Subject: 12 inch combination square

We sell hand tools to joiners, fitters and school workshops, and we need a combination square of our own: one tool to mark and check square and mitre lines, gauge depths and heights, and repeat a distance from an edge. We expect to sell 4,000 a year at a middle price.

The rule is 12 inches long, reads to 1/32 inch, and has its lines within 0.1 mm of their true place. It must be the standard 25 × 2.4 mm section, because customers will also put it in centre heads and protractor heads they already own. The square face should be at least 90 mm long and the mitre face at least 60 mm. Square means within 0.1 mm over 250 mm, and the mitre within 10 minutes of arc. The rule must still be fully held when it reaches 220 mm beyond the square face.

Fingers alone must lock the rule, and it must then stand a 50 N push along its length. Some users have strong hands. Slackened, it should slide easily but not drop out under its own weight.

We also want a spirit level, good to a quarter of a degree with the tool stood on its square face, and a scriber carried in the tool. The scriber should come out with finger and thumb, stay put when carried, and take a 10 N sideways push at its point.

The tool lives among oil, damp and swarf. It should weigh under 400 g and lie in a drawer space of 140 × 340 × 25 mm.

We are a small tool works with lathes, mills, grinders, presses and an assembly bench. Local firms do plastic moulding, forging, casting in sand and dies, sheet work, springs, heat treatment, plating and painting.

The designer's answer:

**What the accuracy asks of the lock**

The tightest demand is 0.1 mm over 250 mm. A rule held over about 45 mm multiplies any error at its seat more than five times by the time it reaches its end. A gap of 0.05 mm at one end of the seat becomes 0.05 × 250 / 45 = 0.28 mm. So the lock has to do more than stop the rule sliding: it must pull the rule's edge onto a true seat every time.

The other loads are small. I take 0.3 N·m as a normal finger grip on a small nut and 0.6 N·m as a strong hand.

**Drawing the rule onto two lands**

The simple lock is a thumbscrew through the side of the head, pressing on the flat of the rule. It loses twice. It leaves the edge free to sit 0.05 mm off its seat, which misses the target as worked above. It also stands out sideways, so the tool no longer lies flat.

Instead a bolt lies in the plane of the head, at right angles to the rule. Its end is a short tang that stands in a groove along the rule's underside. Tightening a nut on its tail draws the rule 17 mm deep into the head, onto the slot's floor. The floor touches only at two lands, 5.9 and 6.4 mm long, at the ends of a 51.5 mm slot, and is cut 0.6 mm deeper between them. A continuous floor with a slight hump in the middle would let the rule rock. The bolt pulls 21.5 mm from the square face, between the lands, so both stay loaded.

At 0.3 N·m the effective arm is 0.13 mm for the pitch, 0.39 for thread friction and 0.71 for the nut's face, 1.23 mm in all at a friction of 0.15. The pull is 300 / 1.23 = 240 N. Friction acts at the tang and at the lands, so the rule holds 2 × 0.15 × 240 = 72 N. A strong hand gives 490 N.

**A bolt cut away to let the rule past**

The 6.35 mm bolt keeps only a 1.725 mm thick segment under the rule. At 490 N the pull acts 1.36 mm off that segment's centre. Direct stress is 490 / 6.96 = 70 MPa and bending adds 490 × 1.36 × 0.71 / 1.43 = 330 MPa, so 400 MPa in all. Free-cutting brass would yield, so the bolt is heat-treated 42CrMo4, which yields at about 900 MPa, brass plated against rust. The tang enters the groove by 0.8 mm.

The bolt must not turn with the nut, even with the rule out. A washer under the nut has a key in the bolt's keyway and a bent lug in a notch in the head. With the washer centred, the side clearances allow about 3° of twist either way.

**Sliding without dropping**

The rule weighs 57.5 mm² × 304.8 mm × 0.00785 g/mm³ = 138 g, or 1.35 N. A spring in the nut's recess keeps the tang pulling when the nut is slack. At about 3.6 N/mm and one turn slack it is compressed 2.5 mm and gives 9 N, so the drag is 2 × 0.15 × 9 = 2.7 N oiled. That carries the rule's weight and still slides easily.

Left free, the nut could be slackened further. Three turns would leave the spring only 0.9 × 3.6 = 3.2 N, the drag would be 1.0 N and the rule could drop. After about eleven turns the nut would leave its thread. So a thin M5 nut, fixed on the bolt's tail, stops it at one turn, where even a friction of 0.1 leaves 2 × 0.1 × 9 = 1.8 N of drag. Thread compound fixes the thin nut. At an assumed 8 MPa in shear it holds (5π − 1.6) × 2.7 × 2.5 × 8 = 760 N·mm, the 1.6 being the keyway's width, against the 600 N·mm of a strong hand.

To refit the rule, the user presses the slack nut inward. The 1.6 mm tang then lines up with the 2.5 mm groove, and the rule slides in from either end. The stop leaves the bolt 0.8 mm to move inward from its clamped place, within the groove's 0.9 mm of play.

**One iron head for everything**

The head is 18 mm wide and carries a 104.5 mm square face, a 34.5 mm slotted flat and a 71.5 mm mitre face. Milled from solid steel, it would start as a block of 104.5 × 85 × 18 mm, about 1.25 kg, for a tool that must stay under 400 g. Die-cast zinc or aluminium would need costly dies at this volume and give softer faces to rub on steel work. Grey iron cast in sand suits 4,000 a year and grinds well.

The mould parts on the middle plane of a 4 mm web. Flanges 3 mm thick at that plane form the three faces. Draft is 3°, and the flange roots have a 2 mm round. There are no cores: every bore is drilled and the slot is sawn and ground. Faces carry 2 mm of stock. The casting is stress relieved before machining, so that it stays true, then enamelled. The working faces are ground, and the lands come last, located from the ground square face.

An opening in the web gives the fingers about 10 mm round the 15 mm nut.

**The rule**

The rule is cut from tempered spring steel strip, bought ground to thickness. The slot is 2.46 mm wide, which leaves 0.03 to 0.09 mm over the tolerances. The groove is 1 mm deep and runs out at both ends. Edges and ends are ground before the lines are cut, so every line is measured from the finished zero end. The face has 32nds and 16ths, the back 8ths and 16ths. With lines alone the user would have to count up to eleven inches, so figures 3.4 mm high stand beside the inch lines of all four scales. They are made of straight strokes along and across the rule, which the vee tool that cuts the lines can cut too.

**Level and scriber**

A bought 7 × 30 mm vial lies parallel to the square face in a 7.8 mm bore. White card 0.4 mm thick cradles it and shows up the bubble. The 0.4 mm left above the glass lets one end be eased up while the plaster round it is still soft. Screws bearing on the glass would need more parts and could crack it. A brass cap closes the end of the bore.

The scriber is a 2 mm hardened tool steel pin in a brass knob. A 10 N push at the point bends it at the knob with 10 × 33.5 / 0.785 = 430 MPa, which would bend mild steel. A plain hole would need a fit of a few microns to give a steady drag. A split bronze bush does it with springing fingers: each is pushed out 0.15 mm and presses with about 8 N, so the pull is 2 × 8 × 0.2 = 3.2 N.

The nut, cap, knob and bush are turned from bar. The washer is laser cut and formed, the spring is coiled wire, and the thin nut is bought.

**Order of assembly**

The head stands on its square face on a level plate. Plaster, card, vial and more plaster go in, and the vial is set until the bubble reads the same with the head turned end for end. The cap and bush are pressed in. The bolt enters from the slot side, and the washer, spring, nut and thin nut go on through the finger opening. The rule slides in and is locked. The thin nut is run up to the lock nut and turned back one turn. A drop of wicking thread compound then fixes it, with the bolt's tail held downward so that none reaches the lock nut. The knob is pressed on the pin, and the scriber is pushed home. Each tool is tried against a master square, and a high land is stoned.

**Check against the brief**

- Rule: met. 304.8 mm long, read in 32nds, lines within 0.025 mm against 0.1 mm.
- Other heads: the 25 × 2.4 mm section is met. Whether their clamps take this groove is to be tested.
- Faces: met, 104.5 and 71.5 mm against 90 and 60 mm.
- Square: met on tolerances. Lands true to 0.005 mm over 45.5 mm give 0.03 mm at full reach, and the rule's edges, true to 0.02 mm either way, add up to 0.04 mm. That is 0.07 mm against 0.1 mm.
- Mitre: met. The face is true to 0.05 mm either way, and 0.1 mm over 71.5 mm is about 5 minutes. The lands and the rule's edges add about 1, against 10 allowed.
- Reach: met, 253 mm against 220 mm with the rule on both lands.
- Lock: 72 N against 50 N, on assumed friction; to be tested.
- Sliding: one turn slack, 2.7 N of drag against 1.35 N of weight; to be tested. The nut's stop allows no more slack than that.
- Level: the bore is true to 0.1 mm over 44.5 mm, or 0.13°. The final setting is hand work; to be tested.
- Scriber: 3.2 N to pull out, to be tested, since a well-oiled pin may feel loose. The sideways push is met: 430 MPa, where hardened O1 yields well above 1,000 MPa.
- Mass and size: met, 320 g against 400 g, and 117 × 305 × 18 mm in a space of 140 × 340 × 25 mm, with the rule's end flush with the square face.
- Damp: to be tested. The rule, spring, scriber pin and machined iron are bare metal and rely on oil, and the level's card can get wet through the open window. If it stains or swells, it must become white plastic.
- Swarf: not shown. A 0.05 mm chip on a land would put the rule 0.28 mm out, so the instructions must have the user draw out the rule and wipe the slot. Whether that clears the lands is to be tested.
- Price: not costed. Shop times and the local firms' prices must be added up before release.

Some weak spots remain. At full reach and normal tightness, a sideways push of 240 × 21.5 / 253 = 20 N at the rule's end lifts it off one land. The brief names no such push, so the buyer must say what the rule has to stand; more would need a stronger pull from the lock. The washer's key carries about 100 N when a strong hand tightens the nut, or 100 / (1.45 × 0.8) = 86 MPa in shear, which is close to yield for soft strip and is to be tested. Slackening as hard against the nut's stop puts the whole 600 N·mm on the bolt. The key then carries 600 / 2.5 = 240 N, or 240 / (1.45 × 0.8) = 207 MPa, and soft strip yields. With the rule in, the bolt turns about 5° and then bears on the rule; with the rule out, the key can shear. Before release, the washer must be changed from soft strip to hardened spring steel. The nut's stop is only as good as its thread compound, whose hold among oil is to be tested.

design.py (build123d, millimetres) builds the pieces and their assembly, and ends with product, the parts list, where each made piece names the folder of its shop programs. Its other words: bodies: what moves as one, the first standing still; joins: how the copies of a body hold; joints: a tree, each at 0 in the pose drawn; after: joints that move first; holds_by: the pair that keeps a setting, or hand, or load; flexible: thin and springy; stops: copies that meet at the end of a range; springs: their two ends; order: each copy with the way it comes from, and how far; show: about six seconds of the product at work; stands: false if it is held, hung or bolted down; comes_out: pulls right out; in_place: wound, tied or threaded where it sits; yearly: how many are made in a year; spec: the ratings, loads, sizes and flows of such a product; aside: pushed off its place meanwhile; tolerances: datums, sizes and fits that matter, by piece.

FILE: design.py
"""Combination square, 12 inch: an iron head with level and scriber, and a sliding steel rule."""
from math import cos, pi, radians, sin, tan

from build123d import *


CHAMFER, LEAD = 0.3, 0.5  # broken edges and lead-ins
KNURL_D, KNURL_ANGLE = 0.2, 30  # depth and slant of the diamond knurls
KNURL_TIGHT = 0.05  # knurled press fit of the pin

# Rule: a standard 25 x 2.4 combination square blade, of tempered and ground strip
INCH, RULE_INCHES = 25.4, 12
RULE_L, RULE_W = RULE_INCHES * INCH, 25
RULE_T = 2.4
GROOVE_W, GROOVE_D = 2.5, 1  # along the middle of the underside
TICK_W, TICK_D = 0.2, 0.1  # machine divided, as the shop cannot etch
TICKS_32 = {1: 10.5, 8: 4, 16: 3, 32: 2.2}  # divisions of the inch: tick length
TICKS_16 = {1: 9.5, 2: 8, 4: 5, 8: 4, 16: 2.5}
TICKS_8 = {1: 9.5, 2: 8, 4: 5, 8: 4}
FACE_SCALES = {-RULE_W / 2: TICKS_32, RULE_W / 2: TICKS_16}  # edge: scale
BACK_SCALES = {-RULE_W / 2: TICKS_8, RULE_W / 2: TICKS_16}
FIGURE, FIGURE_X = 1.6, 5.5  # width and half the height of an inch figure; its place from the middle of the rule
STROKES = {"a": (0, 1), "b": (0.5, 0.5), "c": (0.5, -0.5), "d": (0, -1), "e": (-0.5, -0.5), "f": (-0.5, 0.5), "g": (0, 0)}
FIGURES = ("abcdef", "bc", "abdeg", "abcdg", "bcfg", "acdfg", "acdefg", "abc", "abcdefg", "abcdfg")  # strokes of 0 to 9

# Head: x along the 90 degree face, y along the slotted flat, z = 0 on the parting
HEAD_W = 18
BASE_L, FLAT_L, MITRE_L, MITRE = 104.5, 34.5, 71.5, 45
FLANGE, TIP_R = 3, 2.5  # thickness at the parting; inner round of the tips
WEB_T, PAD_T = 4, 6.5
EDGE_R = 1
ROOT_R = 2  # sand wants this round at the foot of the flanges
DRAFT, STOCK = 3, 2
RIM_Y, RIM_SLOPE, RIM_RUN_OUT = 35.5, 55, 12
HOLLOW_X, HOLLOW_R = 63, 23
CROWN_X, CROWN_R, CROWN_ARC = 74, 32, 65
FINGER_X, FINGER_R, LOBE_R = 29.5, 19.5, 10
ARCH_Y, ARCH_R = 7.5, 22.5
SLOT_PAD_X, SCRIBER_PAD_X = 19.5, 58
END_X, END_SEAT_Y, END_SEAT_W = 102.5, 7.2, 12

# Slot for the standard 25 x 2.4 blade
SLOT_W, SLOT_D = RULE_T + 0.06, 17
LAND_RELIEF, SAW_D, SAW_Y, SAW_RUN = 0.6, 63, 25.5, 27  # sawn between the two lands
SAW_X = SLOT_D + LAND_RELIEF - SAW_D / 2
RULE_X = SLOT_D - RULE_W / 2

# Lock
BOLT_Y = 21.5
BOSS_D, BOSS_L, FLARE_D, FLARE_L = 9.5, 28, 11, 3
BORE_D, BORE_L, TAIL_HOLE_D = 6.5, 23.5, 5.2
NOTCH_W, NOTCH_L, NOTCH_Z = 3, 3.5, 3.4  # for the washer's lug
THREAD_D, PITCH = 5, 0.8  # M5
STEM_D, STEM_L = 6.35, 18.5
TANG_W, TANG_H, CUTAWAY_L, CUTAWAY_Z = 1.6, 1.05, 13.5, 1.45
TANG_FLAT, TANG_CREST, TANG_BEVEL = 3.6, 4.4, 30  # beyond these lengths the tang's sides and top lead the rule in
NECK_D, NECK_L = 3.8, 2  # thread relief
KEYWAY_W, KEYWAY_FLOOR, KEYWAY_AT, KEYWAY_CUTTER_D = 1.6, 1.3, 22.5, 12  # for the washer's key
BOLT_L, DOME_D, DOME_L = 40, 4, 2.2
BOLT_X = RULE_X + GROOVE_W / 2 - TANG_W
WASHER_D, WASHER_T = 11, 0.8
KEY_W, KEY_TIP = 1.45, 1.55
LUG_W, LUG_L, LUG_Z, LUG_BEND, LUG_RELIEF, LUG_ROOT = 2.8, 2, 4.2, 0.5, 0.8, 3.4
NUT_X = BOSS_L + WASHER_T
NUT_D, NUT_L, NUT_COLLAR_D, NUT_COVE_R, NUT_STEP_D = 15, 9.4, 11, 3, 9.5
STOP_X, STOP_W, STOP_L = NUT_X + NUT_L + PITCH, 8, 2.7  # thin M5 nut that stops the lock nut at one turn slack
BAND_AT, BAND_W, BAND_GAP, BAND_ROOT_D, BAND_ROOT_W, BAND_KNURL = 2.1, 1.5, 1.6, 12.5, 0.6, 1
BANDS_END = BAND_AT + 2 * BAND_W + BAND_GAP + CHAMFER
RECESS_D, RECESS_L = 8, 4.3
SPRING_D, SPRING_WIRE, SPRING_COILS, SPRING_FREE = 7.6, 0.7, 2, 7.6

# Level
VIAL_X, VIAL_Y = 76, 12.8
HOUSING_D, HOUSING_X = 11.5, 53
WINDOW_Y, WINDOW_R = 23, 9
VIAL_D, RING_GAP, RING_W = 7, 8, 0.3
VIAL_L, VIAL_END_R, VIAL_BORE_D = 30, 2.5, 7.8
CARD_L, CARD_T, CARD_WRAP = 26, 0.4, 170  # the card is the vial's cradle
BED_AT, BED_L = 10, 8  # plaster, from the middle of the vial
VIAL_BORE_L = END_X - VIAL_X + BED_AT + BED_L
CAP_D, CAP_T, CAP_R, CAP_UNDER_R = 11, 2, 1.4, 0.5
CAP_SEAT_D, CAP_SEAT_L, CAP_SPIGOT_L, CAP_BORE_D = 8, 6, 4, 6
CAP_TIGHT = 0.03  # a light, knurled fit, which spares the iron housing

# Scriber
SCRIBER_Y = 4.2
SHEATH_D, SHEATH_L, SOCKET_D, SOCKET_L = 3.3, 35, 3.5, 15
KNOB_D, KNOB_L, KNOB_NECK_D, KNOB_COVE_R, GRIP_AT, GRIP_L, GRIP_KNURL = 6, 6, 4.6, 5, 2.4, 2.8, 0.6
COLLAR_D, COLLAR_L = 5, 0.6
KNOB_X = END_X + COLLAR_L
PIN_D, PIN_L, PIN_SEAT_L, POINT_L = 2, 38, 4.5, 7
TIP_D, TIP_ANGLE = 0.6, 60  # the slim taper ends in a stouter cone
TIP_L = TIP_D / 2 / tan(radians(TIP_ANGLE / 2))
BUSH_L, BUSH_BORE_D, FINGER_D, FINGER_L, SLIT_W = 14, 2.15, 3, 10, 0.8  # split bush
BUSH_TIGHT = 0.015  # a light, knurled fit, since the iron round it is thin
JAW_L, JAW_FREE = 1.3, 1.7  # the pin springs each finger 0.15 outward

LOW = (Align.CENTER, Align.CENTER, Align.MIN)
CORNER = (Align.MIN, Align.MIN)


def mitre(along, inward=0):
    """A point measured along the 45 degree face and inward from it."""
    c, s = cos(radians(MITRE)), sin(radians(MITRE))
    return along * c + inward * s, FLAT_L + along * s - inward * c


def face_line(inward, beyond=0):
    """The 90 degree face, the flat and the 45 degree face, from tip to tip."""
    knee = inward * tan(radians(MITRE / 2))
    return [(BASE_L + beyond, inward), (inward, inward), mitre(knee, inward), mitre(MITRE_L + beyond, inward)]


def ticks(scale):
    """Place along the rule and length of each tick of a scale."""
    fine = max(scale)
    return [(k * INCH / fine, next(length for n, length in scale.items() if k % (fine // n) == 0))
            for k in range(1, RULE_INCHES * fine)]


def figure_strokes():
    """Place along the rule, height on the figure and size of each stroke of the inch figures."""
    length = FIGURE - 2 * TICK_W
    return [(inch * INCH + FIGURE * (along - 1 - 1.5 * place), FIGURE * rise, (length, TICK_W) if along else (TICK_W, length))
            for inch in range(1, RULE_INCHES) for place, digit in enumerate(reversed(str(inch)))
            for along, rise in [STROKES[stroke] for stroke in FIGURES[int(digit)]]]


def along_x(x, y, z=0):
    """The place of something round whose axis lies along the 90 degree face."""
    return Location((x, y, z), (0, 90, 0))


def knurl(diameter, start, width, pitch, hand):
    """The grooves of one hand of a diamond knurl, on a band about z."""
    side = KNURL_D * 2**0.5
    groove = Rot(hand * KNURL_ANGLE, 0, 0) * Box(side, side, width / cos(radians(KNURL_ANGLE)) + pitch, rotation=(0, 0, 45), mode=Mode.PRIVATE)
    return [Pos(0, 0, start + width / 2) * place * groove for place in PolarLocations(diameter / 2, round(pi * diameter / pitch))]


def head_casting():
    """The head as cast, with its draft and machining stock."""
    with BuildPart() as casting:
        # Web, with the finger opening and the arch over the level
        with BuildSketch():
            with BuildLine():
                hollow = CenterArc((HOLLOW_X, RIM_Y + HOLLOW_R), HOLLOW_R, 270, RIM_SLOPE - 180)
                crown = CenterArc((CROWN_X, RIM_Y - CROWN_R), CROWN_R, 90, -CROWN_ARC)
                Line(hollow @ 0, crown @ 0)
                run_out = PolarLine(hollow @ 1, RIM_RUN_OUT, RIM_SLOPE)
                Polyline(run_out @ 1, mitre(MITRE_L - TIP_R), (0, FLAT_L), (0, -EDGE_R), ((crown @ 1).X, -EDGE_R), crown @ 1)
            make_face()
            with BuildSketch(mode=Mode.SUBTRACT):
                with Locations((FINGER_X, BOLT_Y)):
                    Circle(FINGER_R)
                split(bisect_by=Plane.YZ.offset(FINGER_X))
                with Locations([(FINGER_X, BOLT_Y + side * (FINGER_R - LOBE_R)) for side in (-1, 1)]):
                    Circle(LOBE_R)
            with BuildSketch(mode=Mode.SUBTRACT):
                with Locations((VIAL_X, ARCH_Y)):
                    Circle(ARCH_R)
                split(bisect_by=Plane.ZX.offset(VIAL_Y))
        extrude(amount=WEB_T / 2, taper=DRAFT)
        fillet(casting.edges().group_by(Axis.Z)[-1], EDGE_R)
        # Pads over the rule slot and the scriber
        with BuildSketch():
            Polygon((0, 0), (SLOT_PAD_X, 0), mitre(SLOT_PAD_X / cos(radians(MITRE))), (0, FLAT_L), align=None)
            with Locations((SCRIBER_PAD_X, 0)):
                Rectangle(END_X + STOCK / 2 - SCRIBER_PAD_X, VIAL_Y, align=CORNER)
        extrude(amount=PAD_T / 2, taper=DRAFT)
        # Flanges
        with BuildSketch() as flanges:
            Polygon(*face_line(FLANGE), *face_line(-STOCK)[::-1], align=None)
            fillet([flanges.vertices().sort_by_distance(face_line(FLANGE)[tip])[0] for tip in (0, -1)], TIP_R)
        extrude(amount=HEAD_W / 2 + STOCK, taper=DRAFT)
        for level in (PAD_T / 2, WEB_T / 2):
            walls = casting.faces().filter_by(lambda f: f.bounding_box().max.Z > HEAD_W / 2)
            fillet(walls.edges().filter_by(lambda e: abs((e @ 0).Z - level) + abs((e @ 1).Z - level) < 0.01), ROOT_R)
        mirror(about=Plane.XY)
        # Bolt boss, flared at the nut
        with BuildSketch(Location((0, BOLT_Y))):
            with BuildLine():
                boss = Polyline((BOSS_L, FLARE_D / 2), (BOSS_L + STOCK / 2, FLARE_D / 2), (BOSS_L + STOCK, 0), (0, 0),
                                (0, BOSS_D / 2), (BOSS_L - FLARE_L, BOSS_D / 2))
                TangentArc(boss @ 1, boss @ 0, tangent=(1, 0))
            make_face()
        revolve(axis=Axis((0, BOLT_Y, 0), (1, 0, 0)))
        # Vial housing, domed at its closed end
        with BuildSketch(Location((0, VIAL_Y))):
            with BuildLine():
                housing = Polyline((HOUSING_X, 0), (END_X + STOCK, 0), (END_X + STOCK / 2, HOUSING_D / 2),
                                   (HOUSING_X + HOUSING_D / 2, HOUSING_D / 2))
                TangentArc(housing @ 1, housing @ 0, tangent=(-1, 0))
            make_face()
        revolve(axis=Axis((0, VIAL_Y, 0), (1, 0, 0)))
    return casting.part


def make_head():
    with BuildPart() as head:
        add(head_casting())
        # Working faces and sides; their edges are broken by CHAMFER but drawn sharp
        with BuildSketch():
            Polygon(*face_line(0, BASE_L)[::-1], align=None)
        extrude(amount=HEAD_W / 2, both=True, mode=Mode.INTERSECT)
        # Rule slot, relieved between its two lands
        with BuildSketch():
            Rectangle(SLOT_D, MITRE_L, align=CORNER)
            with Locations((SAW_X, SAW_Y)):
                SlotCenterToCenter(SAW_RUN, SAW_D, rotation=90)
        extrude(amount=SLOT_W / 2, both=True, mode=Mode.SUBTRACT)
        # Stepped bolt bore, the washer's seat and its notch
        with Locations(Location((0, BOLT_Y, 0), (0, -90, 0))):
            CounterBoreHole(TAIL_HOLE_D / 2, BORE_D / 2, BORE_L, BOSS_L + STOCK)
        with Locations(along_x(BOSS_L, BOLT_Y)):
            Cylinder(NUT_D / 2, 2 * STOCK, align=LOW, mode=Mode.SUBTRACT)
        with BuildSketch(Location((BOSS_L, BOLT_Y, -NOTCH_Z))):
            SlotOverall(2 * NOTCH_L, NOTCH_W)
        extrude(amount=-FLARE_D / 2, mode=Mode.SUBTRACT)
        # Seat for the cap and the scriber, and the holes for the vial and the bush
        with BuildSketch(Plane.YZ.offset(END_X)):
            SlotCenterPoint((VIAL_Y + END_SEAT_W, 0), (END_SEAT_Y, 0), END_SEAT_W)
        extrude(amount=2 * STOCK, mode=Mode.SUBTRACT)
        with Locations(along_x(END_X, VIAL_Y)):
            CounterBoreHole(VIAL_BORE_D / 2, CAP_SEAT_D / 2, CAP_SEAT_L, VIAL_BORE_L)
        with Locations(along_x(END_X, SCRIBER_Y)):
            CounterBoreHole(SHEATH_D / 2, SOCKET_D / 2, SOCKET_L, SHEATH_L)
        # Window
        with BuildSketch(Location((VIAL_X, WINDOW_Y))):
            Circle(WINDOW_R)
            split(bisect_by=Plane.XZ)
        extrude(amount=HOUSING_D, both=True, mode=Mode.SUBTRACT)
    return head.part


def make_rule():
    with BuildPart() as rule:
        Box(RULE_W, RULE_L, RULE_T, align=(Align.CENTER, Align.MIN, Align.CENTER))
        with Locations((0, RULE_L / 2, -RULE_T / 2)):
            Box(GROOVE_W, RULE_L, GROOVE_D, align=LOW, mode=Mode.SUBTRACT)
        # The ticks and the strokes of the figures are vees but drawn square
        for z, scales in ((RULE_T / 2, FACE_SCALES), (-RULE_T / 2, BACK_SCALES)):
            add([Pos(edge, y, z) * Box(2 * length, TICK_W, 2 * TICK_D, mode=Mode.PRIVATE)
                 for edge, scale in scales.items() for y, length in ticks(scale)], mode=Mode.SUBTRACT)
            up = -1 if z > 0 else 1  # the figures stand upright with the zero end on the left
            add([Pos(row + up * rise, y, z) * Box(*size, 2 * TICK_D, mode=Mode.PRIVATE)
                 for row in (-FIGURE_X, FIGURE_X) for y, rise, size in figure_strokes()], mode=Mode.SUBTRACT)
    return rule.part


def make_lock_bolt():
    """Along z from the tang's end; the tang and the cutaway face -x, the keyway -y."""
    with BuildPart() as bolt:
        with BuildSketch(Plane.XZ):
            with BuildLine():
                side = Polyline((0, BOLT_L), (0, 0), (TANG_FLAT / 2, 0), (STEM_D / 2, LEAD), (STEM_D / 2, STEM_L),
                                (NECK_D / 2, STEM_L), (NECK_D / 2, STEM_L + NECK_L), (THREAD_D / 2, STEM_L + NECK_L),
                                (THREAD_D / 2, BOLT_L - DOME_L - LEAD), (DOME_D / 2, BOLT_L - DOME_L), (DOME_D / 2, BOLT_L - DOME_D / 2))
                TangentArc(side @ 1, side @ 0, tangent=(0, 1))
            make_face()
        revolve(axis=Axis.Z)
        # Cutaway for the rule; the tang that it leaves tapers toward both ends
        with BuildSketch(Plane.YZ.offset(CUTAWAY_Z)):
            Polygon((0, TANG_W), (TANG_FLAT / 2, TANG_W), (STEM_D / 2, TANG_W - LEAD), (STEM_D / 2, TANG_W + CUTAWAY_L),
                    (0, TANG_W + CUTAWAY_L), align=None)
            mirror(about=Plane.YZ)
        extrude(amount=-STEM_D, mode=Mode.SUBTRACT)
        # Top of the tang, bevelled at both ends
        with BuildSketch(Location((CUTAWAY_Z - TANG_H, 0))):
            fall = (STEM_D - TANG_CREST) / 2 * tan(radians(TANG_BEVEL))
            Polygon((0, 0), (0, TANG_CREST / 2), (fall, STEM_D / 2), (-STEM_D, STEM_D / 2), (-STEM_D, 0), align=None)
            mirror(about=Plane.XZ)
        extrude(amount=TANG_W, mode=Mode.SUBTRACT)
        with BuildSketch(Plane.YZ):
            cutter_y = -KEYWAY_FLOOR - KEYWAY_CUTTER_D / 2
            SlotCenterPoint((cutter_y, BOLT_L), (cutter_y, KEYWAY_AT), KEYWAY_CUTTER_D)
        extrude(amount=KEYWAY_W / 2, both=True, mode=Mode.SUBTRACT)
    return bolt.part


def make_key_washer():
    """Its key runs in the bolt's keyway, and its lug lies in the notch under the boss."""
    with BuildPart() as washer:
        with BuildSketch():
            Circle(WASHER_D / 2)
            Circle(TAIL_HOLE_D / 2, mode=Mode.SUBTRACT)
            with Locations((0, -KEY_TIP)):
                Rectangle(KEY_W, TAIL_HOLE_D / 2, align=(Align.CENTER, Align.MAX))
            with Locations((LUG_ROOT, 0)):
                Rectangle(WASHER_D, LUG_W + 2 * LUG_RELIEF, align=(Align.MIN, Align.CENTER), mode=Mode.SUBTRACT)
        extrude(amount=WASHER_T)
        with BuildSketch(Plane.XZ) as lug:
            Polygon((LUG_ROOT, 0), (LUG_Z, 0), (LUG_Z, -LUG_L), (LUG_Z + WASHER_T, -LUG_L), (LUG_Z + WASHER_T, WASHER_T),
                    (LUG_ROOT, WASHER_T), align=None)
            fillet(lug.vertices().sort_by_distance((LUG_Z, 0))[0], LUG_BEND)
            fillet(lug.vertices().sort_by_distance((LUG_Z + WASHER_T, WASHER_T))[0], LUG_BEND + WASHER_T)
        extrude(amount=LUG_W / 2, both=True)
    return washer.part


def make_spring():
    with BuildPart() as spring:
        # A coil with closed ends, drawn as the tube that it fills when fitted
        Cylinder(SPRING_D / 2, RECESS_L, align=LOW)
        Hole(SPRING_D / 2 - SPRING_WIRE)
    return spring.part


def make_lock_nut():
    """Along z from the face that bears on the washer."""
    with BuildPart() as nut:
        with BuildSketch(Plane.XZ):
            with BuildLine():
                side = Polyline((NUT_D / 2, BAND_AT), (NUT_D / 2, BANDS_END), (NUT_STEP_D / 2, BANDS_END), (NUT_STEP_D / 2, NUT_L),
                                (0, NUT_L), (0, 0), (NUT_COLLAR_D / 2, 0))
                RadiusArc(side @ 1, side @ 0, NUT_COVE_R)
            make_face()
            with Locations((BAND_ROOT_D / 2, BAND_AT + BAND_W + BAND_GAP / 2)):
                depth = (NUT_D - BAND_ROOT_D) / 2
                Polygon((0, -BAND_ROOT_W / 2), (depth, -BAND_GAP / 2), (depth, BAND_GAP / 2), (0, BAND_ROOT_W / 2), align=None, mode=Mode.SUBTRACT)
        revolve(axis=Axis.Z)
        levels = nut.edges().filter_by(GeomType.CIRCLE).group_by(Axis.Z)
        chamfer([circles.sort_by(SortBy.RADIUS)[-1] for circles in levels[-2:]], CHAMFER)
        with Locations(Rot(180, 0, 0)):
            CounterBoreHole(THREAD_D / 2, RECESS_D / 2, RECESS_L)
        for start in (BAND_AT, BAND_AT + BAND_W + BAND_GAP):
            for hand in (-1, 1):
                add(knurl(NUT_D, start, BAND_W, BAND_KNURL, hand), mode=Mode.SUBTRACT)
    return nut.part


def make_stop_nut():
    """Along z from the face that stops the lock nut."""
    with BuildPart() as nut:
        # Drawn without its chamfers
        with BuildSketch():
            RegularPolygon(STOP_W / 2, 6, major_radius=False)
            Circle(THREAD_D / 2, mode=Mode.SUBTRACT)
        extrude(amount=STOP_L)
    return nut.part


def make_vial():
    with BuildPart() as vial:
        # A sealed barrel of spirit with a bubble, drawn solid
        Cylinder(VIAL_D / 2, VIAL_L)
        fillet(vial.edges().filter_by(GeomType.CIRCLE), VIAL_END_R)
        with Locations((0, 0, -RING_GAP / 2), (0, 0, RING_GAP / 2)):
            Torus(VIAL_D / 2, RING_W / 2, mode=Mode.SUBTRACT)
    return vial.part


def make_vial_backing():
    """White card, curled under the vial."""
    with BuildPart() as card:
        with BuildSketch(Plane.XZ.rotated((0, 0, -90 - CARD_WRAP / 2))):
            with Locations((VIAL_BORE_D / 2, 0)):
                Rectangle(CARD_T, CARD_L, align=(Align.MAX, Align.CENTER))
        revolve(axis=Axis.Z, revolution_arc=CARD_WRAP)
    return card.part


def make_vial_bedding():
    """Plaster, set round one end of the vial and of the card."""
    with BuildPart() as bed:
        with Locations((0, 0, BED_AT)):
            Cylinder(VIAL_BORE_D / 2, BED_L, align=LOW)
        add([make_vial(), make_vial_backing()], mode=Mode.SUBTRACT)
    return bed.part


def make_vial_cap():
    with BuildPart() as cap:
        # The hollow spigot is knurled but drawn plain
        Cylinder(CAP_D / 2, CAP_T, align=LOW)
        fillet(cap.edges().sort_by(Axis.Z)[-1], CAP_R)
        fillet(cap.edges().sort_by(Axis.Z)[0], CAP_UNDER_R)
        with Locations((0, 0, -CAP_SPIGOT_L)):
            Cylinder((CAP_SEAT_D + CAP_TIGHT) / 2, CAP_SPIGOT_L, align=LOW)
        chamfer(cap.edges().sort_by(Axis.Z)[0], CHAMFER)
        with Locations((0, 0, -CAP_SPIGOT_L)):
            Cylinder(CAP_BORE_D / 2, CAP_SPIGOT_L, align=LOW, mode=Mode.SUBTRACT)
    return cap.part

def make_scriber_bush():
    """Along z from under its collar, with its two fingers as they stand without the pin."""
    with BuildPart() as bush:
        # The seat is knurled but drawn plain
        r, root = (SOCKET_D + BUSH_TIGHT) / 2, BUSH_L - FINGER_L
        with BuildSketch(Plane.XZ):
            Polygon((BUSH_BORE_D / 2, -COLLAR_L), (COLLAR_D / 2, -COLLAR_L), (COLLAR_D / 2, 0), (r, 0), (r, root - 2 * LEAD),
                    (FINGER_D / 2, root), (FINGER_D / 2, BUSH_L), (0, BUSH_L),
                    (0, BUSH_L - JAW_L + BUSH_BORE_D / 2 / tan(radians(59))), (BUSH_BORE_D / 2, BUSH_L - JAW_L), align=None)
        revolve(axis=Axis.Z)
        # Slit, and the gap between the two flat jaws
        for width, length in ((SLIT_W, FINGER_L), (JAW_FREE, JAW_L + LEAD)):
            with Locations((0, 0, BUSH_L - length)):
                Box(SOCKET_D, width, length, align=LOW, mode=Mode.SUBTRACT)
    return bush.part


def make_scriber_knob():
    """Along z from the face that stops against the bush."""
    with BuildPart() as knob:
        with BuildSketch(Plane.XZ):
            with BuildLine():
                core = Polyline((0, KNOB_L), (0, 0), (KNOB_NECK_D / 2, 0))
                grip = Line((KNOB_D / 2, GRIP_AT), (KNOB_D / 2, GRIP_AT + GRIP_L))
                RadiusArc(core @ 1, grip @ 0, KNOB_COVE_R)
                TangentArc(core @ 0, grip @ 1, tangent=(1, 0))
            make_face()
        revolve(axis=Axis.Z)
        Cylinder((PIN_D - KNURL_TIGHT) / 2, PIN_SEAT_L, align=LOW, mode=Mode.SUBTRACT)
        for hand in (-1, 1):
            add(knurl(KNOB_D, GRIP_AT, GRIP_L, GRIP_KNURL, hand), mode=Mode.SUBTRACT)
    return knob.part


def make_scriber_pin():
    """Along z from its point."""
    with BuildPart() as pin:
        # The butt is knurled but drawn plain
        with BuildSketch(Plane.XZ):
            Polygon((0, 0), (TIP_D / 2, TIP_L), (PIN_D / 2, POINT_L), (PIN_D / 2, PIN_L - CHAMFER), (PIN_D / 2 - CHAMFER, PIN_L),
                    (0, PIN_L), align=None)
        revolve(axis=Axis.Z)
    return pin.part


MID = HEAD_W / 2

if __name__ == "__main__":
    bedding = make_vial_bedding()
    assembly = Compound(children=[
        Location((0, 0, MID)) * make_head(),  # Head-1
        Location((RULE_X, 0, MID)) * make_rule(),  # Rule-1
        along_x(BOLT_X, BOLT_Y, MID) * make_lock_bolt(),  # Lock bolt-1
        along_x(BOSS_L, BOLT_Y, MID) * make_key_washer(),  # Key washer-1
        along_x(NUT_X, BOLT_Y, MID) * make_spring(),  # Spring-1
        along_x(NUT_X, BOLT_Y, MID) * make_lock_nut(),  # Lock nut-1
        along_x(STOP_X, BOLT_Y, MID) * make_stop_nut(),  # Stop nut-1
        along_x(VIAL_X, VIAL_Y, MID) * make_vial(),  # Vial-1
        along_x(VIAL_X, VIAL_Y, MID) * make_vial_backing(),  # Vial backing-1
        along_x(VIAL_X, VIAL_Y, MID) * Rot(0, 180, 0) * bedding,  # Vial bedding-1
        along_x(VIAL_X, VIAL_Y, MID) * bedding,  # Vial bedding-2
        along_x(END_X, VIAL_Y, MID) * make_vial_cap(),  # Vial cap-1
        along_x(END_X, SCRIBER_Y, MID) * Rot(180, 0, 0) * make_scriber_bush(),  # Scriber bush-1
        along_x(KNOB_X, SCRIBER_Y, MID) * make_scriber_knob(),  # Scriber knob-1
        along_x(KNOB_X + PIN_SEAT_L - PIN_L, SCRIBER_Y, MID) * make_scriber_pin(),  # Scriber pin-1
    ])

product = {
    "name": "Combination square",
    "yearly": 4000,
    "stands": False,
    "pieces": {
        "Head": {"folder": "head", "material": "cast iron", "finish": "black paint"},  # the ground faces and sides are bright iron
        "Rule": {"folder": "rule", "material": "spring steel", "finish": "steel"},
        "Lock bolt": {"folder": "lock_bolt", "material": "alloy steel 42CrMo4", "finish": "brass",  # plated
                      "threads": [{"male": True, "d": THREAD_D, "pitch": PITCH, "from": [0, 0, STEM_L + NECK_L], "to": [0, 0, BOLT_L - DOME_L]}]},
        "Key washer": {"folder": "key_washer", "material": "steel DC01", "finish": "nickel"},
        "Spring": {"folder": "spring", "material": "spring steel", "finish": "steel"},
        "Lock nut": {"folder": "lock_nut", "material": "brass C360", "finish": "brass",
                     "threads": [{"male": False, "d": THREAD_D, "pitch": PITCH, "from": [0, 0, RECESS_L], "to": [0, 0, NUT_L]}]},
        "Stop nut": {"bought": "thin hexagon nut M5, brass", "material": "brass C360", "finish": "brass", "grams": 0.9,
                     "threads": [{"male": False, "d": THREAD_D, "pitch": PITCH, "from": [0, 0, 0], "to": [0, 0, STOP_L]}]},
        # The vial is clear glass, and its colour is that of the spirit
        "Vial": {"bought": "spirit level vial 7 x 30, green", "material": "glass", "finish": "#6fbf2a plastic", "grams": 2},
        "Vial backing": {"folder": "vial_backing", "material": "card", "finish": "white card"},
        "Vial bedding": {"bought": "setting plaster", "material": "plaster", "finish": "white plaster", "grams": 0.3},
        "Vial cap": {"folder": "vial_cap", "material": "brass C360", "finish": "brass"},
        "Scriber bush": {"folder": "scriber_bush", "material": "phosphor bronze", "finish": "bronze", "flexible": True},
        "Scriber knob": {"folder": "scriber_knob", "material": "brass C360", "finish": "brass"},
        "Scriber pin": {"folder": "scriber_pin", "material": "tool steel O1", "finish": "steel"},
    },
    "bodies": {"head": ["Head-1"], "rule": ["Rule-1"], "bolt": ["Lock bolt-1", "Stop nut-1"], "nut": ["Lock nut-1"],
               "scriber": ["Scriber knob-1", "Scriber pin-1"]},
    # The vial has no glue: the plaster sets round the ends of the vial and the card, and keys to the bore
    # Thread compound fixes the stop nut
    "joins": [*[[copy, bed, "glue"] for copy in ("Head-1", "Vial-1", "Vial backing-1") for bed in ("Vial bedding-1", "Vial bedding-2")],
              ["Stop nut-1", "Lock bolt-1", "glue"], ["Vial cap-1", "Head-1", "press"], ["Scriber bush-1", "Head-1", "press"], ["Scriber pin-1", "Scriber knob-1", "press"]],
    "joints": [
        # With the rule out and the nut slack, the spring draws the bolt to its shoulder and the thumb pushes it back
        {"name": "bolt", "type": "slide", "on": "head", "moves": "bolt", "at": [BOLT_X, BOLT_Y, MID], "axis": [-1, 0, 0],
         "range": [BOLT_X + STEM_L - BORE_L, PITCH], "after": {"nut": 360, "rule": RULE_L}},
        # The stop nut ends the travel at one turn, where the spring still holds the rule
        {"name": "nut", "type": "screw", "on": "bolt", "moves": "nut", "at": [NUT_X, BOLT_Y, MID], "axis": [1, 0, 0], "pitch": PITCH,
         "range": [0, 360], "holds_by": ["Lock nut-1", "Key washer-1"]},
        # The tang clamps the rule against the two lands of the head; it comes out at either end
        {"name": "rule", "type": "slide", "on": "head", "moves": "rule", "at": [RULE_X, BOLT_Y, MID], "axis": [0, -1, 0],
         "range": [-FLAT_L - SLOT_D, RULE_L], "after": {"nut": 360}, "comes_out": True, "holds_by": ["Lock bolt-1", "Rule-1"]},
        # Each finger of the bush presses on the pin with about 8 N
        {"name": "scriber", "type": "slide", "on": "head", "moves": "scriber", "at": [END_X, SCRIBER_Y, MID], "axis": [1, 0, 0],
         "range": [0, PIN_L], "comes_out": True, "holds_by": ["Scriber bush-1", "Scriber pin-1"]},
    ],
    "stops": [{"joint": "nut", "at": 0, "between": ["Lock nut-1", "Key washer-1"]},
              {"joint": "nut", "at": 360, "between": ["Lock nut-1", "Stop nut-1"]},
              {"joint": "bolt", "at": BOLT_X + STEM_L - BORE_L, "between": ["Lock bolt-1", "Head-1"]},
              {"joint": "bolt", "at": PITCH, "between": ["Lock nut-1", "Key washer-1"]},
              {"joint": "scriber", "at": 0, "between": ["Scriber knob-1", "Scriber bush-1"]}],
    "springs": [{"copy": "Spring-1", "from": ["head", [NUT_X, BOLT_Y, MID]], "to": ["nut", [NUT_X + RECESS_L, BOLT_Y, MID]]}],
    "order": [
        {"put": ["Head-1"]},
        # The head stands on its 90 degree face on a level plate, and the plaster is tamped in as a stiff paste
        {"put": ["Vial bedding-1"], "in_place": "poured"},
        {"put": ["Vial backing-1"], "from": [1, 0, 0], "travel": 45},
        {"put": ["Vial-1"], "from": [1, 0, 0], "travel": 45},
        # Before the plaster sets, one end of the vial is eased up until the bubble reads the same with the head turned end for end
        {"put": ["Vial bedding-2"], "in_place": "poured"},
        {"put": ["Vial cap-1"], "from": [1, 0, 0], "travel": 10},
        {"put": ["Scriber bush-1"], "from": [1, 0, 0], "travel": 20},
        {"put": ["Lock bolt-1"], "from": [-1, 0, 0], "travel": 45},
        *[{"put": [copy], "path": [[6, 0, 0], [0, 0, 20]], "aside": {"Lock bolt-1": [-15, 0, 0]}}
          for copy in ("Key washer-1", "Spring-1", "Lock nut-1")],
        {"put": ["Stop nut-1"], "path": [[6, 0, 0], [0, 0, 20]]},  # it passes between the bolt's tail and the edge of the opening
        {"put": ["Rule-1"], "from": [0, 1, 0], "travel": 60},  # with the nut slack and pressed in; it is tightened afterwards
        # The stop nut is run up to the tight lock nut, turned back one turn and fixed with wicking thread compound
        # The locked rule is tried against a master square, and the high land is stoned until no light shows
        # The pin is held by its shank in a collet while the knob is pressed on
        {"group": "scriber", "steps": [{"put": ["Scriber knob-1"]}, {"put": ["Scriber pin-1"], "from": [-1, 0, 0], "travel": 10}]},
        {"put": ["@scriber"], "from": [1, 0, 0], "travel": 40},
    ],
    "show": [{"move": {"nut": 360}, "seconds": 1}, {"move": {"rule": 160}, "seconds": 2}, {"move": {"nut": 0}, "seconds": 1},
             {"move": {"scriber": PIN_L}, "seconds": 1}, {"move": {"scriber": 0}, "seconds": 1}],
    "tolerances": {  # the lands and the rule's edges set both angles, the vial's bore the level, and the rule's zero end the readings
        "Head": {"datums": [[SLOT_D, FLANGE, 0], [BASE_L / 2, 0, 0], [SLOT_D / 2, FLANGE, -SLOT_W / 2]],
                 "features": [{"at": [SLOT_D, FLAT_L + SLOT_D - FLANGE, 0], "place": 0.005}, {"at": [*mitre(MITRE_L / 2), 0], "place": 0.05},
                              {"at": [SLOT_D / 2, FLANGE, SLOT_W / 2], "place": 0.012},
                              {"at": [VIAL_X - BED_AT, VIAL_Y, 0], "d": VIAL_BORE_D, "position": 0.1}]},
        "Scriber bush": {"datums": [[0, FINGER_D / 2, -COLLAR_L], [0, -JAW_FREE / 2, BUSH_L - JAW_L / 2]],
                         "features": [{"at": [0, JAW_FREE / 2, BUSH_L - JAW_L / 2], "place": 0.07}]},
        # Each tick of both sides lies within 0.025 of its place, measured from datum B, the ground zero end
        "Rule": {"datums": [[RULE_W / 2, RULE_L / 2 + 1, -0.5], [RULE_W / 4, 0, 0], [GROOVE_W, RULE_L / 2 + 1, -RULE_T / 2]],
                 "features": [{"at": [-RULE_W / 2, RULE_L / 2 + 1, -0.5], "place": 0.02}, {"at": [RULE_W / 4, RULE_L, 0], "place": 0.05},
                              {"at": [0, RULE_L / 2, RULE_T / 2], "place": 0.018}]}},
    "spec": {"size": [117, RULE_L, HEAD_W], "grams": 320,
             "loads": [{"joint": "nut", "newton_metres": 0.6}, {"on": "Rule-1", "newtons": 50, "way": [0, -1, 0], "at": [RULE_X, RULE_L, MID]}]},
}
